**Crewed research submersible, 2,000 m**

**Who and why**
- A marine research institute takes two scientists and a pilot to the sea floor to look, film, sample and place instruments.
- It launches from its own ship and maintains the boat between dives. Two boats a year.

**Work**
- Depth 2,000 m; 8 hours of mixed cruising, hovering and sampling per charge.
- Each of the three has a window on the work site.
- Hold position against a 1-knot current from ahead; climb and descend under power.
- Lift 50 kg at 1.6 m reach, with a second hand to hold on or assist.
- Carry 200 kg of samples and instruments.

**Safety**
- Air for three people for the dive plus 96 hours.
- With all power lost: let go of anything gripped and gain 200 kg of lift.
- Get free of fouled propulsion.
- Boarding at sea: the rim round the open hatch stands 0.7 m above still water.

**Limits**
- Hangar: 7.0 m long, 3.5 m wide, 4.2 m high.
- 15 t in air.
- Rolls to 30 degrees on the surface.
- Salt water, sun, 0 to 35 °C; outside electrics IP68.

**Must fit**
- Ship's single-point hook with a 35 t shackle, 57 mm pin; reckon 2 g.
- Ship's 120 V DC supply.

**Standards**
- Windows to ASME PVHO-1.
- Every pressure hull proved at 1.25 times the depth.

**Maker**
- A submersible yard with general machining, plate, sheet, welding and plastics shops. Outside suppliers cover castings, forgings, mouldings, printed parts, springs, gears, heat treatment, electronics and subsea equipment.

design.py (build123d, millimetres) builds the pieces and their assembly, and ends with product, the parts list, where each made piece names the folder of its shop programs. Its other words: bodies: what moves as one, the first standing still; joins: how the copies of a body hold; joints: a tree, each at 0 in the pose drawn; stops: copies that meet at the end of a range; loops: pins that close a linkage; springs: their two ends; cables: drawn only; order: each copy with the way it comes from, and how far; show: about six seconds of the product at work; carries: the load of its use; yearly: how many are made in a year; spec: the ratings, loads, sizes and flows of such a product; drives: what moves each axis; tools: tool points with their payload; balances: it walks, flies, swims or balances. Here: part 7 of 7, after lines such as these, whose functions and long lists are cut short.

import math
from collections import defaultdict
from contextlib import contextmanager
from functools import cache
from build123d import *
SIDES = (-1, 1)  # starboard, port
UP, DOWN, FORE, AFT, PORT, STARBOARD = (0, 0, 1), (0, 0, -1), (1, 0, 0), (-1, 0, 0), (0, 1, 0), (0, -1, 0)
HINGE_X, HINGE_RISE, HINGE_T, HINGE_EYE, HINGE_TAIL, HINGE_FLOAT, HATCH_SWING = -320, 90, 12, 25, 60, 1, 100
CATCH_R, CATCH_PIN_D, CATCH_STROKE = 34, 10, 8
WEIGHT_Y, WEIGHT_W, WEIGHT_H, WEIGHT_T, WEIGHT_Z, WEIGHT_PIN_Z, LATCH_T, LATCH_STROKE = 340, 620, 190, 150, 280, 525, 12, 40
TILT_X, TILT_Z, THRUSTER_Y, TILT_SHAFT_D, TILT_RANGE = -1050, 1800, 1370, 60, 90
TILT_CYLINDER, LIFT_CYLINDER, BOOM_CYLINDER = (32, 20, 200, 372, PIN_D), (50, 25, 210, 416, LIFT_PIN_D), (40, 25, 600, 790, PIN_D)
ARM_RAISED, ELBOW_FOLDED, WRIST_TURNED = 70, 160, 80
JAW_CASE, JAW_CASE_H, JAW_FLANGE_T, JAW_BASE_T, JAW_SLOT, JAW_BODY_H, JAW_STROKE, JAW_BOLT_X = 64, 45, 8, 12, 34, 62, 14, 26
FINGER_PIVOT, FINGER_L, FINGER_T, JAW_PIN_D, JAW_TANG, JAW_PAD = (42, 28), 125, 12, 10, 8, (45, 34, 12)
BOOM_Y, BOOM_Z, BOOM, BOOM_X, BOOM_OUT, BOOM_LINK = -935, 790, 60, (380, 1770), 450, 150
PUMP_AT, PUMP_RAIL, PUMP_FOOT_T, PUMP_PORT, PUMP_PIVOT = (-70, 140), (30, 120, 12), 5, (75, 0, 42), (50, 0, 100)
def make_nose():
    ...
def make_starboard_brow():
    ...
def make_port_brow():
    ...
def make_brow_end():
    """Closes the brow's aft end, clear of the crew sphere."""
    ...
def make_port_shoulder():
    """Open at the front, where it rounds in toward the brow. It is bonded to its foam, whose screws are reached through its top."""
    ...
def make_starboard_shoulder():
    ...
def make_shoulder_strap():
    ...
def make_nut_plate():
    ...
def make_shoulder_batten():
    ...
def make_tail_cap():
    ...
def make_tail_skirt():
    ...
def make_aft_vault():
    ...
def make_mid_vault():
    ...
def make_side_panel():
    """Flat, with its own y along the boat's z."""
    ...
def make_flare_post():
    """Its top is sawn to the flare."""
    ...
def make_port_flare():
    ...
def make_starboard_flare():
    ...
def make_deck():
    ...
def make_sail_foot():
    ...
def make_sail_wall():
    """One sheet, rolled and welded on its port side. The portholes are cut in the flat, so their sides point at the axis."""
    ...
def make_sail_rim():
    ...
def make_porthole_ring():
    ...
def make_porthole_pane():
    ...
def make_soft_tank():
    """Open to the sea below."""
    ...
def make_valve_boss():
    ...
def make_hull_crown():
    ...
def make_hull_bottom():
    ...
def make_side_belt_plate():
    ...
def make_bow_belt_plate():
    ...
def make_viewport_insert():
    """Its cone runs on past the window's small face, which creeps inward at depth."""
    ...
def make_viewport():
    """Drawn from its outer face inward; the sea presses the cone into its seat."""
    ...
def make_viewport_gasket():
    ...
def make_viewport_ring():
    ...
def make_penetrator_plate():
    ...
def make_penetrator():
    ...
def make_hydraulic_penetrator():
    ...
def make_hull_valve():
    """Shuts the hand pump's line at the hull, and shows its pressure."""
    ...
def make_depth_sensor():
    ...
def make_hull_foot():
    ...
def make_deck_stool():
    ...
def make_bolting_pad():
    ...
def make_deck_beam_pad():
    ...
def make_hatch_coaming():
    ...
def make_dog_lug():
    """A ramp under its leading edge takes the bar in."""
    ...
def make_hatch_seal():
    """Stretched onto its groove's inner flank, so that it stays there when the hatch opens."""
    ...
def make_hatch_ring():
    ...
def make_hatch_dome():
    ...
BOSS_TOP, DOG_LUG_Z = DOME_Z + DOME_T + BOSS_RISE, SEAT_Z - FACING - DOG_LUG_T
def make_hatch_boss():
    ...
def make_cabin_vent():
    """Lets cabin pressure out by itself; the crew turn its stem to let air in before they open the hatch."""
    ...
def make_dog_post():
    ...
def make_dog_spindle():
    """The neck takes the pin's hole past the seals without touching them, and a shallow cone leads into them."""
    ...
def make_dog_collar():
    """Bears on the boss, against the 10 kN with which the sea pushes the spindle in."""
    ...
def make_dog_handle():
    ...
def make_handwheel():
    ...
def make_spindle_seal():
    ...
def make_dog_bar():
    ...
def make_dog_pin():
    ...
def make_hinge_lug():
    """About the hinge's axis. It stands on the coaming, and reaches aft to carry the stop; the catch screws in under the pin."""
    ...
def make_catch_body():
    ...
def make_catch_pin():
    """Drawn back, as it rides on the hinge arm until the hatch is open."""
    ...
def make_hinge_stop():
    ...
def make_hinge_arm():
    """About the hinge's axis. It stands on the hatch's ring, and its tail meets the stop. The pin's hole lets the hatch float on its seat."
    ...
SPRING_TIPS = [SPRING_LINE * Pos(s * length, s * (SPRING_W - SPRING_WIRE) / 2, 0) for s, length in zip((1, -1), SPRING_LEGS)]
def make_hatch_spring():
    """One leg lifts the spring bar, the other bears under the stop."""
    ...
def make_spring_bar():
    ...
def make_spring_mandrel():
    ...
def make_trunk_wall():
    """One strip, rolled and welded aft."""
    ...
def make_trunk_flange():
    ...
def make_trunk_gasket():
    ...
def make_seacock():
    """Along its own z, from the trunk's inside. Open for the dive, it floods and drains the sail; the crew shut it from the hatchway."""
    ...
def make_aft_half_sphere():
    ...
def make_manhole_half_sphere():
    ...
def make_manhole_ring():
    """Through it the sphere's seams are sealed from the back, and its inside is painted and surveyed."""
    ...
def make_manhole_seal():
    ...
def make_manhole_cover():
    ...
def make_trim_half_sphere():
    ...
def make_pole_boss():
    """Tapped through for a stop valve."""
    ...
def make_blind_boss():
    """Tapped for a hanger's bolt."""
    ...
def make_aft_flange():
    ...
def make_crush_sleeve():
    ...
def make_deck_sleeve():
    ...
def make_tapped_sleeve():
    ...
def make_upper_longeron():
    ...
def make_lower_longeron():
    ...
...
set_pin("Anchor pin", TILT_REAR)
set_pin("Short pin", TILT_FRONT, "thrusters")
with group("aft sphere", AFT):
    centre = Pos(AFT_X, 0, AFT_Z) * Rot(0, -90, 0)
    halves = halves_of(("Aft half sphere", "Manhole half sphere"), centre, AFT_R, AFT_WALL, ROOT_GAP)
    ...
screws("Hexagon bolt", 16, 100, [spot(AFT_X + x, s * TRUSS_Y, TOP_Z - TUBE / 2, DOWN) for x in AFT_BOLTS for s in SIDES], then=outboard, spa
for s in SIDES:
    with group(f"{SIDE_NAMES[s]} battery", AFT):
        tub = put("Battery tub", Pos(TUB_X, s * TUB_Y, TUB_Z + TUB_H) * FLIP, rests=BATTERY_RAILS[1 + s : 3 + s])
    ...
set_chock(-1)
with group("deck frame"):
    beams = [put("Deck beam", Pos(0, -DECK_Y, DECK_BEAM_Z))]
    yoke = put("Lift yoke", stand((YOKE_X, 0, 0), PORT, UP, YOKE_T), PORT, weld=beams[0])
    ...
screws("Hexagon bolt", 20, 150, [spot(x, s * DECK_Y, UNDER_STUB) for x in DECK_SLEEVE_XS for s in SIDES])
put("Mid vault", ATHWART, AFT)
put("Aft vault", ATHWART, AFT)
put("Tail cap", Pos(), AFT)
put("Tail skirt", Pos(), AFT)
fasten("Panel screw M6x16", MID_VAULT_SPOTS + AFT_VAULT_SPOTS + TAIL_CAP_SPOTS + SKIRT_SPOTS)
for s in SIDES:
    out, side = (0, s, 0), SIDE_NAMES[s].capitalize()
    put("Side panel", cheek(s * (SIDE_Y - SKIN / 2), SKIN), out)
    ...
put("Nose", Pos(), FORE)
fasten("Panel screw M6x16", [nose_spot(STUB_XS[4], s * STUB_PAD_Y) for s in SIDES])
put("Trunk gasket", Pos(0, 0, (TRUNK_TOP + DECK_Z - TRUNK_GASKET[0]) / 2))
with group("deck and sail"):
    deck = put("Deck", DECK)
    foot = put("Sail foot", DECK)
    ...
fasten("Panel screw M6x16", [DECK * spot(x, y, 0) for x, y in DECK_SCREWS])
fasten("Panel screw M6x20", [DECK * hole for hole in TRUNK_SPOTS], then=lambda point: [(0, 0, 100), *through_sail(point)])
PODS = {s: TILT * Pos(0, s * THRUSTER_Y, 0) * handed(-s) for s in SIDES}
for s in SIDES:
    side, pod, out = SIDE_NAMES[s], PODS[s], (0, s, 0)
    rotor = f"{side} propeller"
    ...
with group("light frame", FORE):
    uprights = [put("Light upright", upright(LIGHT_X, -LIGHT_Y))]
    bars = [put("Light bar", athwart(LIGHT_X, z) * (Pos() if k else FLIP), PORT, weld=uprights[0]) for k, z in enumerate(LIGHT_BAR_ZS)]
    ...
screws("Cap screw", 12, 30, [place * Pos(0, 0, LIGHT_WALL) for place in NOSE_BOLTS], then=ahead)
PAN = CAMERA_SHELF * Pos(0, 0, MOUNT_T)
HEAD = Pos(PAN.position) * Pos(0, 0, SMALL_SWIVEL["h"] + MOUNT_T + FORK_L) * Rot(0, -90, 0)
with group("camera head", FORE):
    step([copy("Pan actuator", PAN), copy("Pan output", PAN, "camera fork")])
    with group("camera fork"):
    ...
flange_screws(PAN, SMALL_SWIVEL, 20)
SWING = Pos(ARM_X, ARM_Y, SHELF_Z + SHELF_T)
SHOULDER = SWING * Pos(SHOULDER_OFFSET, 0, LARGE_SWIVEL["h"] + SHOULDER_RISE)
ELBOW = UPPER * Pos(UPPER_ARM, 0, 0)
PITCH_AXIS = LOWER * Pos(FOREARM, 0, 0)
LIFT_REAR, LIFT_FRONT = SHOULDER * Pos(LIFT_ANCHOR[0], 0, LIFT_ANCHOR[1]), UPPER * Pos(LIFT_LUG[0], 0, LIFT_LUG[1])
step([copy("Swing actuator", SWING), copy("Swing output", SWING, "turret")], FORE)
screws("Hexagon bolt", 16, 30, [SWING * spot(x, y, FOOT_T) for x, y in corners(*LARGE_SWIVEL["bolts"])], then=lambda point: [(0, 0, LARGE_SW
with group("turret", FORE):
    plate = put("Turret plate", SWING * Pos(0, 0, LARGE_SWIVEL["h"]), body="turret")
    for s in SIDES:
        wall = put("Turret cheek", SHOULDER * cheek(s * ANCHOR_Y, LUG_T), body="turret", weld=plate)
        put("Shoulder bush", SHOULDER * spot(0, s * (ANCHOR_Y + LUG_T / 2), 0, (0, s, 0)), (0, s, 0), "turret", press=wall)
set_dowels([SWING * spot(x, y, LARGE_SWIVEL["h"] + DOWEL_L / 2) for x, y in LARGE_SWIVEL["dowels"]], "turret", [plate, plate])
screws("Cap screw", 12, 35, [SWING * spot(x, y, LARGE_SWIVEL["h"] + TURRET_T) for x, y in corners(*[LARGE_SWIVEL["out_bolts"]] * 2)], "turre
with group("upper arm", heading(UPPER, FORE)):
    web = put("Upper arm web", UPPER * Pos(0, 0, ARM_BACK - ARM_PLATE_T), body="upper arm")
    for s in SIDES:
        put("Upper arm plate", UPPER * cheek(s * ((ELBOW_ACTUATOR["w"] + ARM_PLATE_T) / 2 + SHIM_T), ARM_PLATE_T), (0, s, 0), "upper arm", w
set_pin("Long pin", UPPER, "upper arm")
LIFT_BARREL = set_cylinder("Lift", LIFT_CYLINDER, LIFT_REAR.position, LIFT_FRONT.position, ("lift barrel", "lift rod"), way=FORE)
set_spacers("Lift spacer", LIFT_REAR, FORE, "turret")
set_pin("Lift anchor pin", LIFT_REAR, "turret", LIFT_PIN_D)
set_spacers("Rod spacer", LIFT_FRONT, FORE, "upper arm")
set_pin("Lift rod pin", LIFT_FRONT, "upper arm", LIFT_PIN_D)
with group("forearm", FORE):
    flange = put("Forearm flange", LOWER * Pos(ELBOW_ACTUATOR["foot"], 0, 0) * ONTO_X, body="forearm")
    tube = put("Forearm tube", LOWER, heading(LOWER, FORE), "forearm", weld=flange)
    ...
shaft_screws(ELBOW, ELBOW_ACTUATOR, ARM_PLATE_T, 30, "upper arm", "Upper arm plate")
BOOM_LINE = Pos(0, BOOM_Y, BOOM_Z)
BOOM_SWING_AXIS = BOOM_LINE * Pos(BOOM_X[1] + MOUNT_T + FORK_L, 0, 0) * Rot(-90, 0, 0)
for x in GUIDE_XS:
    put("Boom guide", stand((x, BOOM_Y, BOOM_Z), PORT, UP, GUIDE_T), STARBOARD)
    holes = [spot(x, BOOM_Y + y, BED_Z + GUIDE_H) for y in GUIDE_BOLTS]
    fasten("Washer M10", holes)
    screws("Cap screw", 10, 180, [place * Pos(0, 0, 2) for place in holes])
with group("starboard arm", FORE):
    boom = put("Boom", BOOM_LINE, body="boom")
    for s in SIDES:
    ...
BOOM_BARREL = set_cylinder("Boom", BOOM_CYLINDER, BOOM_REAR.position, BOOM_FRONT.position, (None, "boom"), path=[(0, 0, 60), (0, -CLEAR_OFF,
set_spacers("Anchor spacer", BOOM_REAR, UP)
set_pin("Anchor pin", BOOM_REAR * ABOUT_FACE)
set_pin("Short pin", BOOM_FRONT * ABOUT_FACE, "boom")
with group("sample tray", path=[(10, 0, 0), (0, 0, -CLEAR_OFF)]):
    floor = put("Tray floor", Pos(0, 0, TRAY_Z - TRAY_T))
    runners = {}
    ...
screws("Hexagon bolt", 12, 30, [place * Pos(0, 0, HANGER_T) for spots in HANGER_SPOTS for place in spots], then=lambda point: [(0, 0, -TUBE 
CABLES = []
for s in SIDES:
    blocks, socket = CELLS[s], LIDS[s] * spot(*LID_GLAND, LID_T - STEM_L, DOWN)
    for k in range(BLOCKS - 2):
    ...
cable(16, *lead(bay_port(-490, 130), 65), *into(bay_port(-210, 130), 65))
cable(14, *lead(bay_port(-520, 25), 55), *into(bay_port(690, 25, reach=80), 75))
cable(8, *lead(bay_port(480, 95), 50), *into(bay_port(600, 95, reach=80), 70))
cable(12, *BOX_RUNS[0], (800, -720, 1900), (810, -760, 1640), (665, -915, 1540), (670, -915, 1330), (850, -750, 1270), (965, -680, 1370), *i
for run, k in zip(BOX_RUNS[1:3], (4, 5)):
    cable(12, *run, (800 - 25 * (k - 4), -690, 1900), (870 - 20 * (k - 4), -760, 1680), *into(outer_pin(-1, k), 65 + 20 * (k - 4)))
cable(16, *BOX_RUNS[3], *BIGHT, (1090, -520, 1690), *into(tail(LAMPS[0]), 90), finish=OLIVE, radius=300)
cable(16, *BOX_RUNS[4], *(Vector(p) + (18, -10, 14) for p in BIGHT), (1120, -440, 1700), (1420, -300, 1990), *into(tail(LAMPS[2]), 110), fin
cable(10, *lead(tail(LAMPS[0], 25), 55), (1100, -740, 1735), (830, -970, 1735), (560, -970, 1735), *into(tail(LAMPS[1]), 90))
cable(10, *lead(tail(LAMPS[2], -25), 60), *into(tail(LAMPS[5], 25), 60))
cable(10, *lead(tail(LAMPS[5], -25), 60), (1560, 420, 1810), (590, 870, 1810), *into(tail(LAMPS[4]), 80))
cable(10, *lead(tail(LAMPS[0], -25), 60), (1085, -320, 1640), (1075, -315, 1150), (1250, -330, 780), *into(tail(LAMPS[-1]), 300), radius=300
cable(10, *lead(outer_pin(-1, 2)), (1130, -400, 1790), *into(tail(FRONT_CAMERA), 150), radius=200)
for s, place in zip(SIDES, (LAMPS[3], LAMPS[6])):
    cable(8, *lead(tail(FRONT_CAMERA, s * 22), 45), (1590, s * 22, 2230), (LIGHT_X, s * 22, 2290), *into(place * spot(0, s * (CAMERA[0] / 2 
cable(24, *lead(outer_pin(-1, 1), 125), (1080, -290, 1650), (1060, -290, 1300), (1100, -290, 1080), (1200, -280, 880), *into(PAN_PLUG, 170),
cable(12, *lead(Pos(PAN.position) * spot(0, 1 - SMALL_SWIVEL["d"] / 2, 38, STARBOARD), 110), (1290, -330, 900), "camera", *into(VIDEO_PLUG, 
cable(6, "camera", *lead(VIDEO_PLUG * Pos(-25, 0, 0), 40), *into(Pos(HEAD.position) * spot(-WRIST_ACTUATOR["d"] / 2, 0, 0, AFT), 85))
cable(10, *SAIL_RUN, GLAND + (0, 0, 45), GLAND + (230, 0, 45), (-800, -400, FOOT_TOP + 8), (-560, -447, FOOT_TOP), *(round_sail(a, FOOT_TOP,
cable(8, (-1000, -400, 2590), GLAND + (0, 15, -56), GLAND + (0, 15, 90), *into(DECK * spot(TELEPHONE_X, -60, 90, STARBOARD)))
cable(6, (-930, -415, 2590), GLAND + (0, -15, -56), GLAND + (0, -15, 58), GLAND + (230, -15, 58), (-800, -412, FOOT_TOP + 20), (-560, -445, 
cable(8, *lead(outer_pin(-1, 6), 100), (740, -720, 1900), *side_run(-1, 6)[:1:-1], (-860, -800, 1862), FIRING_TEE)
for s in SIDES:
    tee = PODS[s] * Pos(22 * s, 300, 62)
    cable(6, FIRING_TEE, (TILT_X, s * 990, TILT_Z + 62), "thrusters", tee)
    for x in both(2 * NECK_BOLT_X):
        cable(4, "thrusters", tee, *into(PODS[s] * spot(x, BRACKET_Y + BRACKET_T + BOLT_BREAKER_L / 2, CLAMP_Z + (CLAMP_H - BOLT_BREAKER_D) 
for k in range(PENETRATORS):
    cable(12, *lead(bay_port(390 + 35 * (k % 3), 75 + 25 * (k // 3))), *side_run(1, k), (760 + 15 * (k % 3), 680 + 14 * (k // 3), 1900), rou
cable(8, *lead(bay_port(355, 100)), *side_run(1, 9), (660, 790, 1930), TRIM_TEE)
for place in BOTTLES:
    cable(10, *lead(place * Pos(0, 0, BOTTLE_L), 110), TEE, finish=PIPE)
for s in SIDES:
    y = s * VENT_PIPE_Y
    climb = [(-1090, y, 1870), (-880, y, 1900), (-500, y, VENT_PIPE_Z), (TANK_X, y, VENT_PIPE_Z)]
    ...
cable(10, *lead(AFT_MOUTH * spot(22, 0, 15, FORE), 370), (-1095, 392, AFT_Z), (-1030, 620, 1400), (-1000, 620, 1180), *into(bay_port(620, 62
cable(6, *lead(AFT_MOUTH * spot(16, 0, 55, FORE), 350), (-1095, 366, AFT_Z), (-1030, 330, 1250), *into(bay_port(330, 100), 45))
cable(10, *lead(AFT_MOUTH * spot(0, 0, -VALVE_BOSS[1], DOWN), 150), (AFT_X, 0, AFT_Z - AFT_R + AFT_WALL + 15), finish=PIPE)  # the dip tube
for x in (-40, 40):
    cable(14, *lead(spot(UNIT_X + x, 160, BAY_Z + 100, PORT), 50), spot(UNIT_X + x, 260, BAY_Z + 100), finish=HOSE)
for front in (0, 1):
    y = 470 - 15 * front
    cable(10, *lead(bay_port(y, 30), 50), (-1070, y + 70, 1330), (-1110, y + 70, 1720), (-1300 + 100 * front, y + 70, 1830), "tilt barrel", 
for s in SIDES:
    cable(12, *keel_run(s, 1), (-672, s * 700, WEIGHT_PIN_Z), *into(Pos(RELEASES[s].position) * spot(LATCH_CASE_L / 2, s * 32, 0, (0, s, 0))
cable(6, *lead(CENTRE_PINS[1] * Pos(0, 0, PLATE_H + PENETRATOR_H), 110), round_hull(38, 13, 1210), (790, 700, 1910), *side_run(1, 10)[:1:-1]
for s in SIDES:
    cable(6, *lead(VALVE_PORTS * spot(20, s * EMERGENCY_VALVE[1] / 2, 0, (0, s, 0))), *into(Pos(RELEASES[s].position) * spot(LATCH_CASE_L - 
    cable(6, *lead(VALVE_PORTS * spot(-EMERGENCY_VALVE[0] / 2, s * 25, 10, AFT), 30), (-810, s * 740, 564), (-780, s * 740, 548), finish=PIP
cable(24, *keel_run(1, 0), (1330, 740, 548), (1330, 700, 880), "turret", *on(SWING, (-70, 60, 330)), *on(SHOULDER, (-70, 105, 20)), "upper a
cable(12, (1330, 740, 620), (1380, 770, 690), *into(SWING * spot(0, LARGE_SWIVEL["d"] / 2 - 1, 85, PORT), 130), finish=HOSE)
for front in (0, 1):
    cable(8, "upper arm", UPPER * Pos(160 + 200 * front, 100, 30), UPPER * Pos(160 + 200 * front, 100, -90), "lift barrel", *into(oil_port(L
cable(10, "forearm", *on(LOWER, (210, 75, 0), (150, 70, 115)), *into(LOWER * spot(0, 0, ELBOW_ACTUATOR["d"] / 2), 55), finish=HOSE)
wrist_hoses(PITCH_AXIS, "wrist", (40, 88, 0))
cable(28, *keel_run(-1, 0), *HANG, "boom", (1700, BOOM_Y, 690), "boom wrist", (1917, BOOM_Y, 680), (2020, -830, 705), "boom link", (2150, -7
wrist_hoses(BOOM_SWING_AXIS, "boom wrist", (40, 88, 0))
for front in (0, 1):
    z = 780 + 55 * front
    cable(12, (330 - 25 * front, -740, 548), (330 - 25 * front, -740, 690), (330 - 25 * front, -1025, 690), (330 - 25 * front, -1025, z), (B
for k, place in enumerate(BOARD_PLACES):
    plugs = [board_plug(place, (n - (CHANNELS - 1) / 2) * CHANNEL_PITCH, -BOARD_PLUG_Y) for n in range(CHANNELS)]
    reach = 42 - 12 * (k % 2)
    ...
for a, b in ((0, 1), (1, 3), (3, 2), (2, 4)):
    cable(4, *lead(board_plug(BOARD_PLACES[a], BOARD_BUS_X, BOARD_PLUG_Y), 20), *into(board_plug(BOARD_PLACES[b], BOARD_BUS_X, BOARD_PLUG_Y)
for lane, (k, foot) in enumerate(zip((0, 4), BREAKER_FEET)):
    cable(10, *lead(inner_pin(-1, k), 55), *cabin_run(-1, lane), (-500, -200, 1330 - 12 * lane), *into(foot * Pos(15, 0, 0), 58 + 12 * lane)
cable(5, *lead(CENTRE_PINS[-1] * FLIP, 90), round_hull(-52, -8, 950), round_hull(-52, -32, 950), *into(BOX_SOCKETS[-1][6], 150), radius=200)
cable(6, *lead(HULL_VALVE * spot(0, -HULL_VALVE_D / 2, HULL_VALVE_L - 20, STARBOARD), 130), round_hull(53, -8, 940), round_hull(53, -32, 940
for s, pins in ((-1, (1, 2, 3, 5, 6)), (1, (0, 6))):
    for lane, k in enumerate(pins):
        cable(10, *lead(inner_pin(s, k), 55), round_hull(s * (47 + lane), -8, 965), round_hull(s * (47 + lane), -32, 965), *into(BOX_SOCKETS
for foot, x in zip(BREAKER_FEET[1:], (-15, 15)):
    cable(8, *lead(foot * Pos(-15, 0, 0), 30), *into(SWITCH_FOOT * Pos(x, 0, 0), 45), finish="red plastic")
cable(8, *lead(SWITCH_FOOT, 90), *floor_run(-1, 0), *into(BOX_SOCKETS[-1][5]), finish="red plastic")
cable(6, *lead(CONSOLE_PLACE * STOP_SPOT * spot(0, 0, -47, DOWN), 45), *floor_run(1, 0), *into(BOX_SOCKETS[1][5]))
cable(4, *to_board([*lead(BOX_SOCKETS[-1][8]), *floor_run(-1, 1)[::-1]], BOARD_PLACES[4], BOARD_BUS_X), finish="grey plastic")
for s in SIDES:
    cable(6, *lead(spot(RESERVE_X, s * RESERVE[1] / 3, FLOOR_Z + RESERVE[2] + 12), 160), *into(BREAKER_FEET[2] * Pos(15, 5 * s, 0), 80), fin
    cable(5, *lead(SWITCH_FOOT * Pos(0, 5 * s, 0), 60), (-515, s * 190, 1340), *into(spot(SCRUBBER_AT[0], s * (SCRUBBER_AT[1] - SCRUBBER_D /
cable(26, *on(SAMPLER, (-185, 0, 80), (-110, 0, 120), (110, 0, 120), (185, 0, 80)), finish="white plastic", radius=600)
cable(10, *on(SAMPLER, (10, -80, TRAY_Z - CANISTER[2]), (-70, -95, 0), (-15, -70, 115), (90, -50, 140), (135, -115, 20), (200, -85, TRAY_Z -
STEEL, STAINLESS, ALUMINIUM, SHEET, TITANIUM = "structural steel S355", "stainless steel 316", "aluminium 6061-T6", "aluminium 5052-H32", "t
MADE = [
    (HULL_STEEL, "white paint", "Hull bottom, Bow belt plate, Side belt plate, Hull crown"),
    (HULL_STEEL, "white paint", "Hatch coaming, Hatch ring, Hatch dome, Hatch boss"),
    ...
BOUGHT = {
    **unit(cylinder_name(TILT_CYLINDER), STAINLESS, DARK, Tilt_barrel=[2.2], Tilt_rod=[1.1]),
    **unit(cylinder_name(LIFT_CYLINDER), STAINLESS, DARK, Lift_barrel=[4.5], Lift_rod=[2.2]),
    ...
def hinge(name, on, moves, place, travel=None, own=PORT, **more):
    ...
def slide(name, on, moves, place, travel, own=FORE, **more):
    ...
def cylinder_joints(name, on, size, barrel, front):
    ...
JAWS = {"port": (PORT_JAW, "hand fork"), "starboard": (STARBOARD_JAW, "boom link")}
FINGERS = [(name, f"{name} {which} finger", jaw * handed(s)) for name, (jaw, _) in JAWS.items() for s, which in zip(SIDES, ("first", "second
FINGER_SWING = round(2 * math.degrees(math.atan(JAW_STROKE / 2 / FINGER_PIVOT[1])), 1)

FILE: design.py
# The port arm lies folded: the pilot opens its elbow before he works shoulder and wrist. No catch enforces that "after"
JOINTS = [
    hinge("tilt", "boat", "thrusters", TILT, (0, TILT_RANGE)),
    *cylinder_joints("tilt", "boat", TILT_CYLINDER, TILT_BARREL, TILT_FRONT),
    *(hinge(f"{SIDE_NAMES[s]} propeller", "thrusters", f"{SIDE_NAMES[s]} propeller", PODS[s], own=UP) for s in SIDES),
    hinge("hatch", "boat", "hatch", HINGE, (0, HATCH_SWING), STARBOARD, after={"dog": 90}, holds_by="hand"),
    hinge("dog", "hatch", "dog", Pos(0, 0, BOSS_TOP), (0, 90), UP, holds_by=["Spindle seal-1", "Dog spindle-1"]),  # dogged, its bar is drawn tight on the lugs too
    slide("hatch catch", "boat", "catch pin", CATCH, (0, CATCH_STROKE), DOWN, after={"dog": 90, "hatch": HATCH_SWING}, holds_by=["Catch body-1", "Catch pin-1"]),
    hinge("hand pump", "boat", "pump lever", PUMP_PLACE * Pos(PUMP_PIVOT), (0, 60), holds_by="hand"),
    hinge("camera pan", "boat", "camera fork", PAN, (-150, 150), UP),
    hinge("camera tilt", "camera fork", "camera", HEAD, (-90, 90)),
    hinge("swing", "boat", "turret", SWING, (-120, 120), UP),
    hinge("shoulder", "turret", "upper arm", SHOULDER, (-35 - ARM_RAISED, 85 - ARM_RAISED), STARBOARD, after={"elbow": 165}),
    *cylinder_joints("lift", "turret", LIFT_CYLINDER, LIFT_BARREL, LIFT_FRONT),
    hinge("elbow", "upper arm", "forearm", ELBOW, (0, 270), STARBOARD),
    hinge("wrist pitch", "forearm", "wrist", PITCH_AXIS, (-90, 90), STARBOARD, after={"elbow": 90}),
    hinge("wrist yaw", "wrist", "hand fork", YAW_AXIS, (WRIST_TURNED - 90, WRIST_TURNED + 90)),
    slide("boom", "boat", "boom", BOOM_LINE, (-BOOM_OUT, BOOM_CYLINDER[2] - BOOM_OUT)),
    hinge("boom swing", "boom", "boom wrist", BOOM_SWING_AXIS, (-90, 90)),
    hinge("boom lift", "boom wrist", "boom link", BOOM_LIFT_AXIS, (-90, 90), STARBOARD),
    *(hinge(f"{name} roll", link, f"{name} hand", jaw, own=UP) for name, (jaw, link) in JAWS.items()),
    *(slide(f"{name} jaw", f"{name} hand", f"{name} jaw rod", jaw, (0, JAW_STROKE), UP) for name, (jaw, _) in JAWS.items()),
    *(hinge(finger, f"{name} hand", finger, half * Pos(FINGER_PIVOT[1], 0, FINGER_PIVOT[0]), (0, FINGER_SWING)) for name, finger, half in FINGERS),
    *(slide(f"{SIDE_NAMES[s]} release", "boat", f"{SIDE_NAMES[s]} release pin", RELEASES[s], (0, LATCH_STROKE), UP) for s in SIDES),
    # A released weight falls free, on no guide
    *(slide(f"{SIDE_NAMES[s]} weight", "boat", f"{SIDE_NAMES[s]} weight", LATCHES[s], (0, 250), DOWN, loose=True, after={f"{SIDE_NAMES[s]} release": LATCH_STROKE}) for s in SIDES),
]
LOOPS = [
    {"between": ["tilt rod", "thrusters"], "at": numbers(TILT_FRONT.position), "axis": PORT},
    {"between": ["lift rod", "upper arm"], "at": numbers(LIFT_FRONT.position), "axis": PORT},
    *({"between": [finger, f"{name} jaw rod"], "type": "slot", "at": numbers((half * Pos(0, 0, JAW_PIN_Z)).position), "axis": numbers(heading(half, PORT)), "along": numbers(heading(half, (FINGER_SLOT.X, 0, FINGER_SLOT.Y)).normalized())} for name, finger, half in FINGERS),
]
# The hydraulics work at 180 bar and peak at 210, or less where a port's relief valve is set lower.
DRIVES = [  # joint, fixed part, moving part, which copy, rated, peak, speed
    ("tilt", "Tilt barrel", "Tilt rod", 1, 450, 800, 12),
    ("starboard propeller", "Stator", "Rotor", 1, 20, 40, 10500),
    ("port propeller", "Stator", "Rotor", 2, 20, 40, 10500),
    ("camera pan", "Pan actuator", "Pan output", 1, 30, 40, 15),
    ("camera tilt", "Camera tilt actuator", "Camera tilt shaft", 1, 30, 40, 15),
    ("swing", "Swing actuator", "Swing output", 1, 1000, 1150, 30),
    ("shoulder", "Lift barrel", "Lift rod", 1, 2500, 2750, 30),
    ("elbow", "Elbow actuator", "Elbow shaft", 1, 1200, 1400, 40),
    ("wrist pitch", "Wrist actuator", "Wrist shaft", 1, 500, 580, 60),
    ("wrist yaw", "Wrist actuator", "Wrist shaft", 2, 400, 500, 60),
    ("port roll", "Roll motor", "Roll output", 1, 150, 175, 210),
    ("port jaw", "Jaw cylinder", "Jaw rod", 1, 12500, 14500, 7),
    ("boom", "Boom barrel", "Boom rod", 1, 13500, 16000, 90),
    ("boom swing", "Wrist actuator", "Wrist shaft", 3, 500, 580, 60),
    ("boom lift", "Wrist actuator", "Wrist shaft", 4, 400, 500, 60),
    ("starboard roll", "Roll motor", "Roll output", 2, 150, 175, 210),
    ("starboard jaw", "Jaw cylinder", "Jaw rod", 2, 12500, 14500, 7),
    ("starboard release", "Release cylinder", "Release pin", 1, 10000, 14000, 40),
    ("port release", "Release cylinder", "Release pin", 2, 10000, 14000, 40),
]

def copies(name, piece):
    return [place * piece for place in PLACES[name]]


if __name__ == "__main__":
    assembly = Compound(children=[
        *copies("Skid", make_skid()),  # Skid
        *copies("Skid beam", make_skid_beam()),  # Skid beam
        *copies("Leg", make_leg()),  # Leg
        *copies("Leg brace", make_leg_brace()),  # Leg brace
        *copies("Lower longeron", make_lower_longeron()),  # Lower longeron
        *copies("Post", make_post()),  # Post
        *copies("Tilt gusset", make_tilt_gusset()),  # Tilt gusset
        *copies("Post gusset", make_post_gusset()),  # Post gusset
        *copies("Upper longeron", make_upper_longeron()),  # Upper longeron
        *copies("Crush sleeve", make_crush_sleeve()),  # Crush sleeve
        *copies("Tail post", make_tail_post()),  # Tail post
        *copies("Hanger", make_hanger()),  # Hanger
        *copies("Sill strap", make_sill_strap()),  # Sill strap
        *copies("Sill", make_sill()),  # Sill
        *copies("Bow rail", make_bow_rail()),  # Bow rail
        *copies("Skid stay", make_skid_stay()),  # Skid stay
        *copies("Nose stay", make_nose_stay()),  # Nose stay
        *copies("Tie-down eye", make_tie_down_eye()),  # Tie-down eye
        *copies("Rail tie", make_rail_tie()),  # Rail tie
        *copies("Cross beam", make_cross_beam()),  # Cross beam
        *copies("Top beam", make_top_beam()),  # Top beam
        *copies("Tapped sleeve", make_tapped_sleeve()),  # Tapped sleeve
        *copies("Drop post", make_drop_post()),  # Drop post
        *copies("Battery rail", make_battery_rail()),  # Battery rail
        *copies("Bay deck", make_bay_deck()),  # Bay deck
        *copies("Bottle cradle", make_bottle_cradle()),  # Bottle cradle
        *copies("Hoop", make_hoop()),  # Hoop
        *copies("Deck post", make_deck_post()),  # Deck post
        *copies("Bolting pad", make_bolting_pad()),  # Bolting pad
        *copies("Deck beam pad", make_deck_beam_pad()),  # Deck beam pad
        *copies("Tilt anchor", make_tilt_anchor()),  # Tilt anchor
        *copies("Arm shelf", make_arm_shelf()),  # Arm shelf
        *copies("Camera shelf", make_camera_shelf()),  # Camera shelf
        *copies("Boom bed", make_boom_bed()),  # Boom bed
        *copies("Boom anchor", make_boom_anchor()),  # Boom anchor
        *copies("Latch plate", make_latch_plate()),  # Latch plate
        *copies("Anode", make_anode()),  # Anode
        *copies("Battery stop", make_battery_stop()),  # Battery stop
        *copies("Drop weight", make_drop_weight()),  # Drop weight
        *copies("Weight lug", make_weight_lug()),  # Weight lug
        *copies("Release cylinder", make_release_cylinder()),  # Release cylinder
        *copies("Release pin", make_release_pin()),  # Release pin
        *copies("Emergency valve", make_emergency_valve()),  # Emergency valve
        *copies("Cap screw M8x60", make_cap_screw(8, 60)),  # Cap screw M8x60
        *copies("Junction box", make_junction_box()),  # Junction box
        *copies("Hydraulic power unit", make_hydraulic_power_unit()),  # Hydraulic power unit
        *copies("Valve manifold", make_valve_manifold()),  # Valve manifold
        *copies("Ballast pump", make_ballast_pump()),  # Ballast pump
        *copies("Air bottle", make_air_bottle()),  # Air bottle
        *copies("Bottle clamp", make_bottle_clamp()),  # Bottle clamp
        *copies("Bay foam", make_bay_foam()),  # Bay foam
        *copies("Hull bottom", make_hull_bottom()),  # Hull bottom
        *copies("Floor post", make_floor_post()),  # Floor post
        *copies("Bow belt plate", make_bow_belt_plate()),  # Bow belt plate
        *copies("Side belt plate", make_side_belt_plate()),  # Side belt plate
        *copies("Hull crown", make_hull_crown()),  # Hull crown
        *copies("Hatch coaming", make_hatch_coaming()),  # Hatch coaming
        *copies("Viewport insert", make_viewport_insert()),  # Viewport insert
        *copies("Penetrator plate", make_penetrator_plate()),  # Penetrator plate
        *copies("Hull foot", make_hull_foot()),  # Hull foot
        *copies("Deck stool", make_deck_stool()),  # Deck stool
        *copies("Flare post", make_flare_post()),  # Flare post
        *copies("Dog lug", make_dog_lug()),  # Dog lug
        *copies("Hinge lug", make_hinge_lug()),  # Hinge lug
        *copies("Hinge stop", make_hinge_stop()),  # Hinge stop
        *copies("Trunk wall", make_trunk_wall()),  # Trunk wall
        *copies("Seacock", make_seacock()),  # Seacock
        *copies("Trunk flange", make_trunk_flange()),  # Trunk flange
        *copies("Viewport", make_viewport()),  # Viewport
        *copies("Viewport gasket", make_viewport_gasket()),  # Viewport gasket
        *copies("Viewport ring", make_viewport_ring()),  # Viewport ring
        *copies("Penetrator", make_penetrator()),  # Penetrator
        *copies("Depth sensor", make_depth_sensor()),  # Depth sensor
        *copies("Hydraulic penetrator", make_hydraulic_penetrator()),  # Hydraulic penetrator
        *copies("Hull valve", make_hull_valve()),  # Hull valve
        *copies("Rubber mount", make_rubber_mount()),  # Rubber mount
        *copies("Floor joist", make_floor_joist()),  # Floor joist
        *copies("Side floor board", make_side_floor_board()),  # Side floor board
        *copies("Middle floor board", make_middle_floor_board()),  # Middle floor board
        *copies("Pump rail", make_pump_rail()),  # Pump rail
        *copies("Console", make_console()),  # Console
        *copies("Console rib", make_console_rib()),  # Console rib
        *copies("Console cover", make_console_cover()),  # Console cover
        *copies("Standoff", make_standoff()),  # Standoff
        *copies("Valve driver board", make_valve_driver_board()),  # Valve driver board
        *copies("Stop button", make_stop_button()),  # Stop button
        *copies("Stop button nut", make_stop_button_nut()),  # Stop button nut
        *copies("Circuit breaker", make_circuit_breaker()),  # Circuit breaker
        *copies("Changeover switch", make_changeover_switch()),  # Changeover switch
        *copies("Circuit breaker nut", make_circuit_breaker_nut()),  # Circuit breaker nut
        *copies("Scrubber", make_scrubber()),  # Scrubber
        *copies("Bottle pad", make_bottle_pad()),  # Bottle pad
        *copies("Reserve oxygen bottle", make_reserve_oxygen_bottle()),  # Reserve oxygen bottle
        *copies("Bench", make_bench()),  # Bench
        *copies("Cushion", make_cushion()),  # Cushion
        *copies("Oxygen rack", make_oxygen_rack()),  # Oxygen rack
        *copies("Oxygen bottle", make_oxygen_bottle()),  # Oxygen bottle
        *copies("Reserve battery", make_reserve_battery()),  # Reserve battery
        *copies("Control box", make_control_box()),  # Control box
        *copies("Hand pump body", make_hand_pump_body()),  # Hand pump body
        *copies("Hand pump lever", make_hand_pump_lever()),  # Hand pump lever
        *copies("Hatch seal", make_hatch_seal()),  # Hatch seal
        *copies("Hatch spring", make_hatch_spring()),  # Hatch spring
        *copies("Spring mandrel", make_spring_mandrel()),  # Spring mandrel
        *copies("Dog spindle", make_dog_spindle()),  # Dog spindle
        *copies("Dog bar", make_dog_bar()),  # Dog bar
        *copies("Handwheel", make_handwheel()),  # Handwheel
        *copies("Dog pin", make_dog_pin()),  # Dog pin
        *copies("Hatch ring", make_hatch_ring()),  # Hatch ring
        *copies("Hatch dome", make_hatch_dome()),  # Hatch dome
        *copies("Hatch boss", make_hatch_boss()),  # Hatch boss
        *copies("Dog post", make_dog_post()),  # Dog post
        *copies("Hinge arm", make_hinge_arm()),  # Hinge arm
        *copies("Spring bar", make_spring_bar()),  # Spring bar
        *copies("Spindle seal", make_spindle_seal()),  # Spindle seal
        *copies("Cabin vent", make_cabin_vent()),  # Cabin vent
        *copies("Dog collar", make_dog_collar()),  # Dog collar
        *copies("Dog handle", make_dog_handle()),  # Dog handle
        *copies("Hinge pin", make_hinge_pin()),  # Hinge pin
        *copies("Pin washer", make_pin_washer()),  # Pin washer
        *copies("Catch body", make_catch_body()),  # Catch body
        *copies("Catch pin", make_catch_pin()),  # Catch pin
        *copies("Tilt shaft", make_tilt_shaft()),  # Tilt shaft
        *copies("Tilt crank", make_tilt_crank()),  # Tilt crank
        *copies("Shaft collar", make_shaft_collar()),  # Shaft collar
        *copies("Bush block", make_bush_block()),  # Bush block
        *copies("Tilt bush", make_tilt_bush()),  # Tilt bush
        *copies("Tilt barrel", make_tilt_barrel()),  # Tilt barrel
        *copies("Tilt rod", make_tilt_rod()),  # Tilt rod
        *copies("Anchor spacer", make_anchor_spacer()),  # Anchor spacer
        *copies("Anchor pin", make_anchor_pin()),  # Anchor pin
        *copies("Short pin", make_short_pin()),  # Short pin
        *copies("Aft half sphere", make_aft_half_sphere()),  # Aft half sphere
        *copies("Manhole half sphere", make_manhole_half_sphere()),  # Manhole half sphere
        *copies("Blind boss", make_blind_boss()),  # Blind boss
        *copies("Pole boss", make_pole_boss()),  # Pole boss
        *copies("Aft flange", make_aft_flange()),  # Aft flange
        *copies("Manhole ring", make_manhole_ring()),  # Manhole ring
        *copies("Manhole seal", make_manhole_seal()),  # Manhole seal
        *copies("Manhole cover", make_manhole_cover()),  # Manhole cover
        *copies("Stop valve", make_stop_valve()),  # Stop valve
        *copies("Saddle foam", make_saddle_foam()),  # Saddle foam
        *copies("Belly foam", make_belly_foam()),  # Belly foam
        *copies("Battery tub", make_battery_tub()),  # Battery tub
        *copies("Battery block", make_battery_block()),  # Battery block
        *copies("Battery fuse", make_battery_fuse()),  # Battery fuse
        *copies("Cell wedge", make_cell_wedge()),  # Cell wedge
        *copies("Battery keeper", make_battery_keeper()),  # Battery keeper
        *copies("Battery outlet", make_battery_outlet()),  # Battery outlet
        *copies("Outlet nut", make_outlet_nut()),  # Outlet nut
        *copies("Battery lid", make_battery_lid()),  # Battery lid
        *copies("Battery gasket", make_battery_gasket()),  # Battery gasket
        *copies("Power connector", make_power_connector()),  # Power connector
        *copies("Oil compensator", make_oil_compensator()),  # Oil compensator
        *copies("Deck beam", make_deck_beam()),  # Deck beam
        *copies("Lift yoke", make_lift_yoke()),  # Lift yoke
        *copies("Lift eye", make_lift_eye()),  # Lift eye
        *copies("Deck beam keel", make_deck_beam_keel()),  # Deck beam keel
        *copies("Bow beam", make_bow_beam()),  # Bow beam
        *copies("Trim beam", make_trim_beam()),  # Trim beam
        *copies("Deck sleeve", make_deck_sleeve()),  # Deck sleeve
        *copies("Trim spacer", make_trim_spacer()),  # Trim spacer
        *copies("Outrigger", make_outrigger()),  # Outrigger
        *copies("Deck tie", make_deck_tie()),  # Deck tie
        *copies("Brow pad", make_brow_pad()),  # Brow pad
        *copies("Nose pad", make_nose_pad()),  # Nose pad
        *copies("Shoulder foam", make_shoulder_foam()),  # Shoulder foam
        *copies("Wing foam", make_wing_foam()),  # Wing foam
        *copies("Starboard nose foam", make_starboard_nose_foam()),  # Starboard nose foam
        *copies("Port nose foam", make_port_nose_foam()),  # Port nose foam
        *copies("Soft tank", make_soft_tank()),  # Soft tank
        *copies("Valve boss", make_valve_boss()),  # Valve boss
        *copies("Vent valve", make_vent_valve()),  # Vent valve
        *copies("Trim half sphere", make_trim_half_sphere()),  # Trim half sphere
        *copies("Mid foam", make_mid_foam()),  # Mid foam
        *copies("Chin foam", make_chin_foam()),  # Chin foam
        *copies("Crown foam", make_crown_foam()),  # Crown foam
        *copies("Bow foam", make_bow_foam()),  # Bow foam
        *copies("Mid vault", make_mid_vault()),  # Mid vault
        *copies("Aft vault", make_aft_vault()),  # Aft vault
        *copies("Tail cap", make_tail_cap()),  # Tail cap
        *copies("Tail skirt", make_tail_skirt()),  # Tail skirt
        *copies("Side panel", make_side_panel()),  # Side panel
        *copies("Starboard flare", make_starboard_flare()),  # Starboard flare
        *copies("Starboard shoulder", make_starboard_shoulder()),  # Starboard shoulder
        *copies("Starboard brow", make_starboard_brow()),  # Starboard brow
        *copies("Port brow", make_port_brow()),  # Port brow
        *copies("Brow end", make_brow_end()),  # Brow end
        *copies("Shoulder strap", make_shoulder_strap()),  # Shoulder strap
        *copies("Nut plate", make_nut_plate()),  # Nut plate
        *copies("Shoulder batten", make_shoulder_batten()),  # Shoulder batten
        *copies("Port flare", make_port_flare()),  # Port flare
        *copies("Port shoulder", make_port_shoulder()),  # Port shoulder
        *copies("Nose", make_nose()),  # Nose
        *copies("Trunk gasket", make_trunk_gasket()),  # Trunk gasket
        *copies("Deck", make_deck()),  # Deck
        *copies("Sail foot", make_sail_foot()),  # Sail foot
        *copies("Telephone transducer", make_telephone_transducer()),  # Telephone transducer
        *copies("Sail wall", make_sail_wall()),  # Sail wall
        *copies("Sail rim", make_sail_rim()),  # Sail rim
        *copies("Whip aerial", make_whip_aerial()),  # Whip aerial
        *copies("Porthole ring", make_porthole_ring()),  # Porthole ring
        *copies("Porthole pane", make_porthole_pane()),  # Porthole pane
        *copies("Beacon saddle", make_beacon_saddle()),  # Beacon saddle
        *copies("Aerial saddle", make_aerial_saddle()),  # Aerial saddle
        *copies("Sonar saddle", make_sonar_saddle()),  # Sonar saddle
        *copies("Sonar cheek", make_sonar_cheek()),  # Sonar cheek
        *copies("Beacon", make_beacon()),  # Beacon
        *copies("Beacon head", make_beacon_head()),  # Beacon head
        *copies("Radio beacon", make_radio_beacon()),  # Radio beacon
        *copies("Scanning sonar", make_scanning_sonar()),  # Scanning sonar
        *copies("Strobe", make_strobe()),  # Strobe
        *copies("Tilt bracket", make_tilt_bracket()),  # Tilt bracket
        *copies("Motor housing", make_motor_housing()),  # Motor housing
        *copies("Duct strut", make_duct_strut()),  # Duct strut
        *copies("Duct bell", make_duct_bell()),  # Duct bell
        *copies("Duct exit", make_duct_exit()),  # Duct exit
        *copies("Stator", make_stator()),  # Stator
        *copies("Bearing cap", make_bearing_cap()),  # Bearing cap
        *copies("Shaft seal", make_shaft_seal()),  # Shaft seal
        *copies("Thrust bearing inner", make_thrust_bearing_inner()),  # Thrust bearing inner
        *copies("Thrust bearing outer", make_thrust_bearing_outer()),  # Thrust bearing outer
        *copies("Bearing retainer", make_bearing_retainer()),  # Bearing retainer
        *copies("Pod seal", make_pod_seal()),  # Pod seal
        *copies("Propeller shaft", make_propeller_shaft()),  # Propeller shaft
        *copies("Rotor", make_rotor()),  # Rotor
        *copies("Guide bearing inner", make_guide_bearing_inner()),  # Guide bearing inner
        *copies("Guide bearing outer", make_guide_bearing_outer()),  # Guide bearing outer
        *copies("Seal sleeve", make_seal_sleeve()),  # Seal sleeve
        *copies("Propeller key", make_propeller_key()),  # Propeller key
        *copies("Right propeller", make_right_propeller()),  # Right propeller
        *copies("Spinner", make_spinner()),  # Spinner
        *copies("Cap seal", make_cap_seal()),  # Cap seal
        *copies("Sleeve seal", make_sleeve_seal()),  # Sleeve seal
        *copies("Nose cap", make_nose_cap()),  # Nose cap
        *copies("Oil bladder", make_oil_bladder()),  # Oil bladder
        *copies("Oil plug", make_oil_plug()),  # Oil plug
        *copies("Thruster clamp", make_thruster_clamp()),  # Thruster clamp
        *copies("Thruster clamp cap", make_thruster_clamp_cap()),  # Thruster clamp cap
        *copies("Left propeller", make_left_propeller()),  # Left propeller
        *copies("Light upright", make_light_upright()),  # Light upright
        *copies("Light bar", make_light_bar()),  # Light bar
        *copies("Starboard light boom", make_starboard_light_boom()),  # Starboard light boom
        *copies("Port light boom", make_port_light_boom()),  # Port light boom
        *copies("Lamp", make_lamp()),  # Lamp
        *copies("Lamp lens", make_lamp_lens()),  # Lamp lens
        *copies("Still camera", make_still_camera()),  # Still camera
        *copies("Still camera port", make_still_camera_port()),  # Still camera port
        *copies("Pan actuator", make_pan_actuator()),  # Pan actuator
        *copies("Pan output", make_pan_output()),  # Pan output
        *copies("Fork base", make_fork_base()),  # Fork base
        *copies("Fork cheek", make_fork_cheek()),  # Fork cheek
        *copies("Camera tilt actuator", make_camera_tilt_actuator()),  # Camera tilt actuator
        *copies("Camera tilt shaft", make_camera_tilt_shaft()),  # Camera tilt shaft
        *copies("Video camera", make_video_camera()),  # Video camera
        *copies("Video camera port", make_video_camera_port()),  # Video camera port
        *copies("Swing actuator", make_swing_actuator()),  # Swing actuator
        *copies("Swing output", make_swing_output()),  # Swing output
        *copies("Turret plate", make_turret_plate()),  # Turret plate
        *copies("Turret cheek", make_turret_cheek()),  # Turret cheek
        *copies("Shoulder bush", make_shoulder_bush()),  # Shoulder bush
        *copies("Dowel pin", make_dowel_pin()),  # Dowel pin
        *copies("Wrist shim", make_wrist_shim()),  # Wrist shim
        *copies("Elbow shim", make_elbow_shim()),  # Elbow shim
        *copies("Upper arm web", make_upper_arm_web()),  # Upper arm web
        *copies("Upper arm plate", make_upper_arm_plate()),  # Upper arm plate
        *copies("Long pin", make_long_pin()),  # Long pin
        *copies("Lift barrel", make_lift_barrel()),  # Lift barrel
        *copies("Lift rod", make_lift_rod()),  # Lift rod
        *copies("Lift spacer", make_lift_spacer()),  # Lift spacer
        *copies("Lift anchor pin", make_lift_anchor_pin()),  # Lift anchor pin
        *copies("Lift pin washer", make_lift_pin_washer()),  # Lift pin washer
        *copies("Rod spacer", make_rod_spacer()),  # Rod spacer
        *copies("Lift rod pin", make_lift_rod_pin()),  # Lift rod pin
        *copies("Forearm flange", make_forearm_flange()),  # Forearm flange
        *copies("Forearm tube", make_forearm_tube()),  # Forearm tube
        *copies("Elbow actuator", make_elbow_actuator()),  # Elbow actuator
        *copies("Elbow shaft", make_elbow_shaft()),  # Elbow shaft
        *copies("Wrist plate", make_wrist_plate()),  # Wrist plate
        *copies("Wrist actuator", make_wrist_actuator()),  # Wrist actuator
        *copies("Wrist shaft", make_wrist_shaft()),  # Wrist shaft
        *copies("Roll motor", make_roll_motor()),  # Roll motor
        *copies("Roll output", make_roll_output()),  # Roll output
        *copies("Jaw cylinder", make_jaw_cylinder()),  # Jaw cylinder
        *copies("Jaw rod", make_jaw_rod()),  # Jaw rod
        *copies("Jaw body", make_jaw_body()),  # Jaw body
        *copies("Finger", make_finger()),  # Finger
        *copies("Jaw pad", make_jaw_pad()),  # Jaw pad
        *copies("Finger spacer", make_finger_spacer()),  # Finger spacer
        *copies("Finger pin", make_finger_pin()),  # Finger pin
        *copies("Jaw pin", make_jaw_pin()),  # Jaw pin
        *copies("Boom guide", make_boom_guide()),  # Boom guide
        *copies("Boom", make_boom()),  # Boom
        *copies("Boom lug", make_boom_lug()),  # Boom lug
        *copies("Boom link", make_boom_link()),  # Boom link
        *copies("Boom barrel", make_boom_barrel()),  # Boom barrel
        *copies("Boom rod", make_boom_rod()),  # Boom rod
        *copies("Tray floor", make_tray_floor()),  # Tray floor

        *copies("Starboard runner", make_starboard_runner()),  # Starboard runner
        *copies("Aft tray hanger", make_aft_tray_hanger()),  # Aft tray hanger
        *copies("Fore tray hanger", make_fore_tray_hanger()),  # Fore tray hanger
        *copies("Port runner", make_port_runner()),  # Port runner
        *copies("Basket half", make_basket_half()),  # Basket half
        *copies("Lamp stand", make_lamp_stand()),  # Lamp stand
        *copies("Canister plate", make_canister_plate()),  # Canister plate
        *copies("Holster", make_holster()),  # Holster
        *copies("Runner cap", make_runner_cap()),  # Runner cap
        *copies("Marker lid", make_marker_lid()),  # Marker lid
        *copies("Sample canister", make_sample_canister()),  # Sample canister
        *copies("Push core", make_push_core()),  # Push core
        *copies("Button screw M8x16", make_button_screw(8, 16)),  # Button screw M8x16
        *copies("Button screw M8x25", make_button_screw(8, 25)),  # Button screw M8x25
        *copies("Button screw M8x55", make_button_screw(8, 55)),  # Button screw M8x55
        *copies("Cap screw M3x6", make_cap_screw(3, 6)),  # Cap screw M3x6
        *copies("Cap screw M4x12", make_cap_screw(4, 12)),  # Cap screw M4x12
        *copies("Cap screw M5x20", make_cap_screw(5, 20)),  # Cap screw M5x20
        *copies("Cap screw M5x25", make_cap_screw(5, 25)),  # Cap screw M5x25
        *copies("Cap screw M6x20", make_cap_screw(6, 20)),  # Cap screw M6x20
        *copies("Cap screw M6x25", make_cap_screw(6, 25)),  # Cap screw M6x25
        *copies("Cap screw M6x100", make_cap_screw(6, 100)),  # Cap screw M6x100
        *copies("Cap screw M8x16", make_cap_screw(8, 16)),  # Cap screw M8x16
        *copies("Cap screw M8x20", make_cap_screw(8, 20)),  # Cap screw M8x20
        *copies("Cap screw M8x25", make_cap_screw(8, 25)),  # Cap screw M8x25
        *copies("Cap screw M8x35", make_cap_screw(8, 35)),  # Cap screw M8x35
        *copies("Cap screw M10x25", make_cap_screw(10, 25)),  # Cap screw M10x25
        *copies("Cap screw M10x35", make_cap_screw(10, 35)),  # Cap screw M10x35
        *copies("Cap screw M10x40", make_cap_screw(10, 40)),  # Cap screw M10x40
        *copies("Cap screw M10x180", make_cap_screw(10, 180)),  # Cap screw M10x180
        *copies("Cap screw M12x20", make_cap_screw(12, 20)),  # Cap screw M12x20
        *copies("Cap screw M12x30", make_cap_screw(12, 30)),  # Cap screw M12x30
        *copies("Cap screw M12x35", make_cap_screw(12, 35)),  # Cap screw M12x35
        *copies("Cap screw M12x40", make_cap_screw(12, 40)),  # Cap screw M12x40
        *copies("Hexagon bolt M8x16", make_hexagon_bolt(8, 16)),  # Hexagon bolt M8x16
        *copies("Hexagon bolt M12x30", make_hexagon_bolt(12, 30)),  # Hexagon bolt M12x30
        *copies("Bolt breaker", make_bolt_breaker()),  # Bolt breaker
        *copies("Break bolt", make_break_bolt()),  # Break bolt
        *copies("Hexagon bolt M12x80", make_hexagon_bolt(12, 80)),  # Hexagon bolt M12x80
        *copies("Hexagon bolt M16x30", make_hexagon_bolt(16, 30)),  # Hexagon bolt M16x30
        *copies("Hexagon bolt M16x100", make_hexagon_bolt(16, 100)),  # Hexagon bolt M16x100
        *copies("Hexagon bolt M16x130", make_hexagon_bolt(16, 130)),  # Hexagon bolt M16x130
        *copies("Hexagon bolt M20x150", make_hexagon_bolt(20, 150)),  # Hexagon bolt M20x150
        *copies("Nut M8", make_nut(8)),  # Nut M8
        *copies("Panel screw M6x10", make_panel_screw(6, 10)),  # Panel screw M6x10
        *copies("Panel screw M6x12", make_panel_screw(6, 12)),  # Panel screw M6x12
        *copies("Panel screw M6x16", make_panel_screw(6, 16)),  # Panel screw M6x16
        *copies("Panel screw M6x20", make_panel_screw(6, 20)),  # Panel screw M6x20
        *copies("Panel screw M6x30", make_panel_screw(6, 30)),  # Panel screw M6x30
        *copies("Panel screw M6x35", make_panel_screw(6, 35)),  # Panel screw M6x35
        *copies("Set screw M5x16", make_set_screw(5, 16)),  # Set screw M5x16
        *copies("Set screw M6x12", make_set_screw(6, 12)),  # Set screw M6x12
        *copies("Set screw M8x16", make_set_screw(8, 16)),  # Set screw M8x16
        *copies("Jaw plug", make_jaw_plug()),  # Jaw plug
        *copies("Thin nut M16", make_thin_nut(16)),  # Thin nut M16
        *copies("Washer M10", make_washer(10)),  # Washer M10
        *copies("Washer nut M6", make_washer_nut(6)),  # Washer nut M6
    ])  # fmt: skip

product = {
    "name": "Crewed research submersible",
    "yearly": 2,
    "balances": True,  # it swims
    "pieces": {
        **{name: {"folder": name.lower().replace(" ", "_").replace("-", "_"), "material": material, "finish": finish} for material, finish, names in MADE for name in names.split(", ")},
        **BOUGHT,
        **{name: {"bought": standard, "material": STAINLESS, "finish": "stainless steel"} for name, standard in FASTENERS.items()},
    },
    "bodies": dict(BODIES),
    "joins": JOINS,
    "joints": JOINTS,
    "loops": LOOPS,
    "stops": [
        {"joint": "hatch", "at": HATCH_SWING, "between": ["Hinge arm-1", "Hinge stop-1"]},
        {"joint": "hatch", "at": 0, "between": ["Hatch ring-1", "Hatch coaming-1"]},
        *({"joint": "dog", "at": at, "between": ["Dog bar-1", "Dog post-1"]} for at in (0, 90)),
        {"joint": "hand pump", "at": 0, "between": ["Hand pump lever-1", "Hand pump body-1"]},
    ],
    "springs": [{"copy": "Hatch spring-1", "from": ["boat", numbers((HINGE * SPRING_TIPS[1]).position)], "to": ["hatch", numbers((HINGE * SPRING_TIPS[0]).position)]}],
    # "brake": no drive has a friction brake. Lock valves hold the hydraulic ones and a self-locking worm the camera's
    "drives": [{"joint": joint, "by": [f"{fixed}-{k}", f"{moving}-{k}"], "rated": rated, "peak": peak, "speed": speed, "brake": fixed not in ("Stator", "Release cylinder")} for joint, fixed, moving, k, rated, peak, speed in DRIVES],
    "tools": [{"on": f"Jaw body-{k}", "at": numbers((jaw * Pos(0, 0, FINGER_PIVOT[0] + FINGER_L - JAW_PAD[0] / 2)).position), "payload_kg": 50} for k, (jaw, _) in enumerate(JAWS.values(), 1)],
    "cables": CABLES,
    "order": STEPS[0],
    "show": [
        {"move": {"tilt": 90, "starboard propeller": 1080, "port propeller": -1080, "camera pan": 30}, "seconds": 1.5},
        {"light": True, "seconds": 0.3},
        {"move": {"elbow": 110, "shoulder": -30, "swing": 20, "wrist yaw": 80, "port jaw": 14, "boom": 140, "boom swing": 25, "starboard jaw": 14, "camera tilt": 20}, "seconds": 1.5},
        {"move": {"shoulder": -60, "wrist pitch": -30, "port roll": 90, "boom lift": -40, "starboard roll": 90}, "seconds": 1},
        {"move": {"port jaw": 3, "starboard jaw": 3}, "seconds": 0.5},
        {"move": {"shoulder": -15, "swing": -35, "elbow": 55, "boom lift": 10, "boom swing": 0, "boom": -300, "camera pan": 0, "tilt": 0, "starboard propeller": 2160, "port propeller": -2160}, "seconds": 1.7},
    ],
    "carries": [{"on": ["Tray floor-1"], "newtons": 1000}, {"on": ["Middle floor board-1"], "newtons": 900}, {"on": ["Bench-1"], "newtons": 900}, {"on": ["Bench-2"], "newtons": 900}],
    "spec": {"size": [6100, 3200, None], "grams": 13_000_000, "volts": 120, "run_hours": 8, "ip": 68, "depth_m": 2000},
}
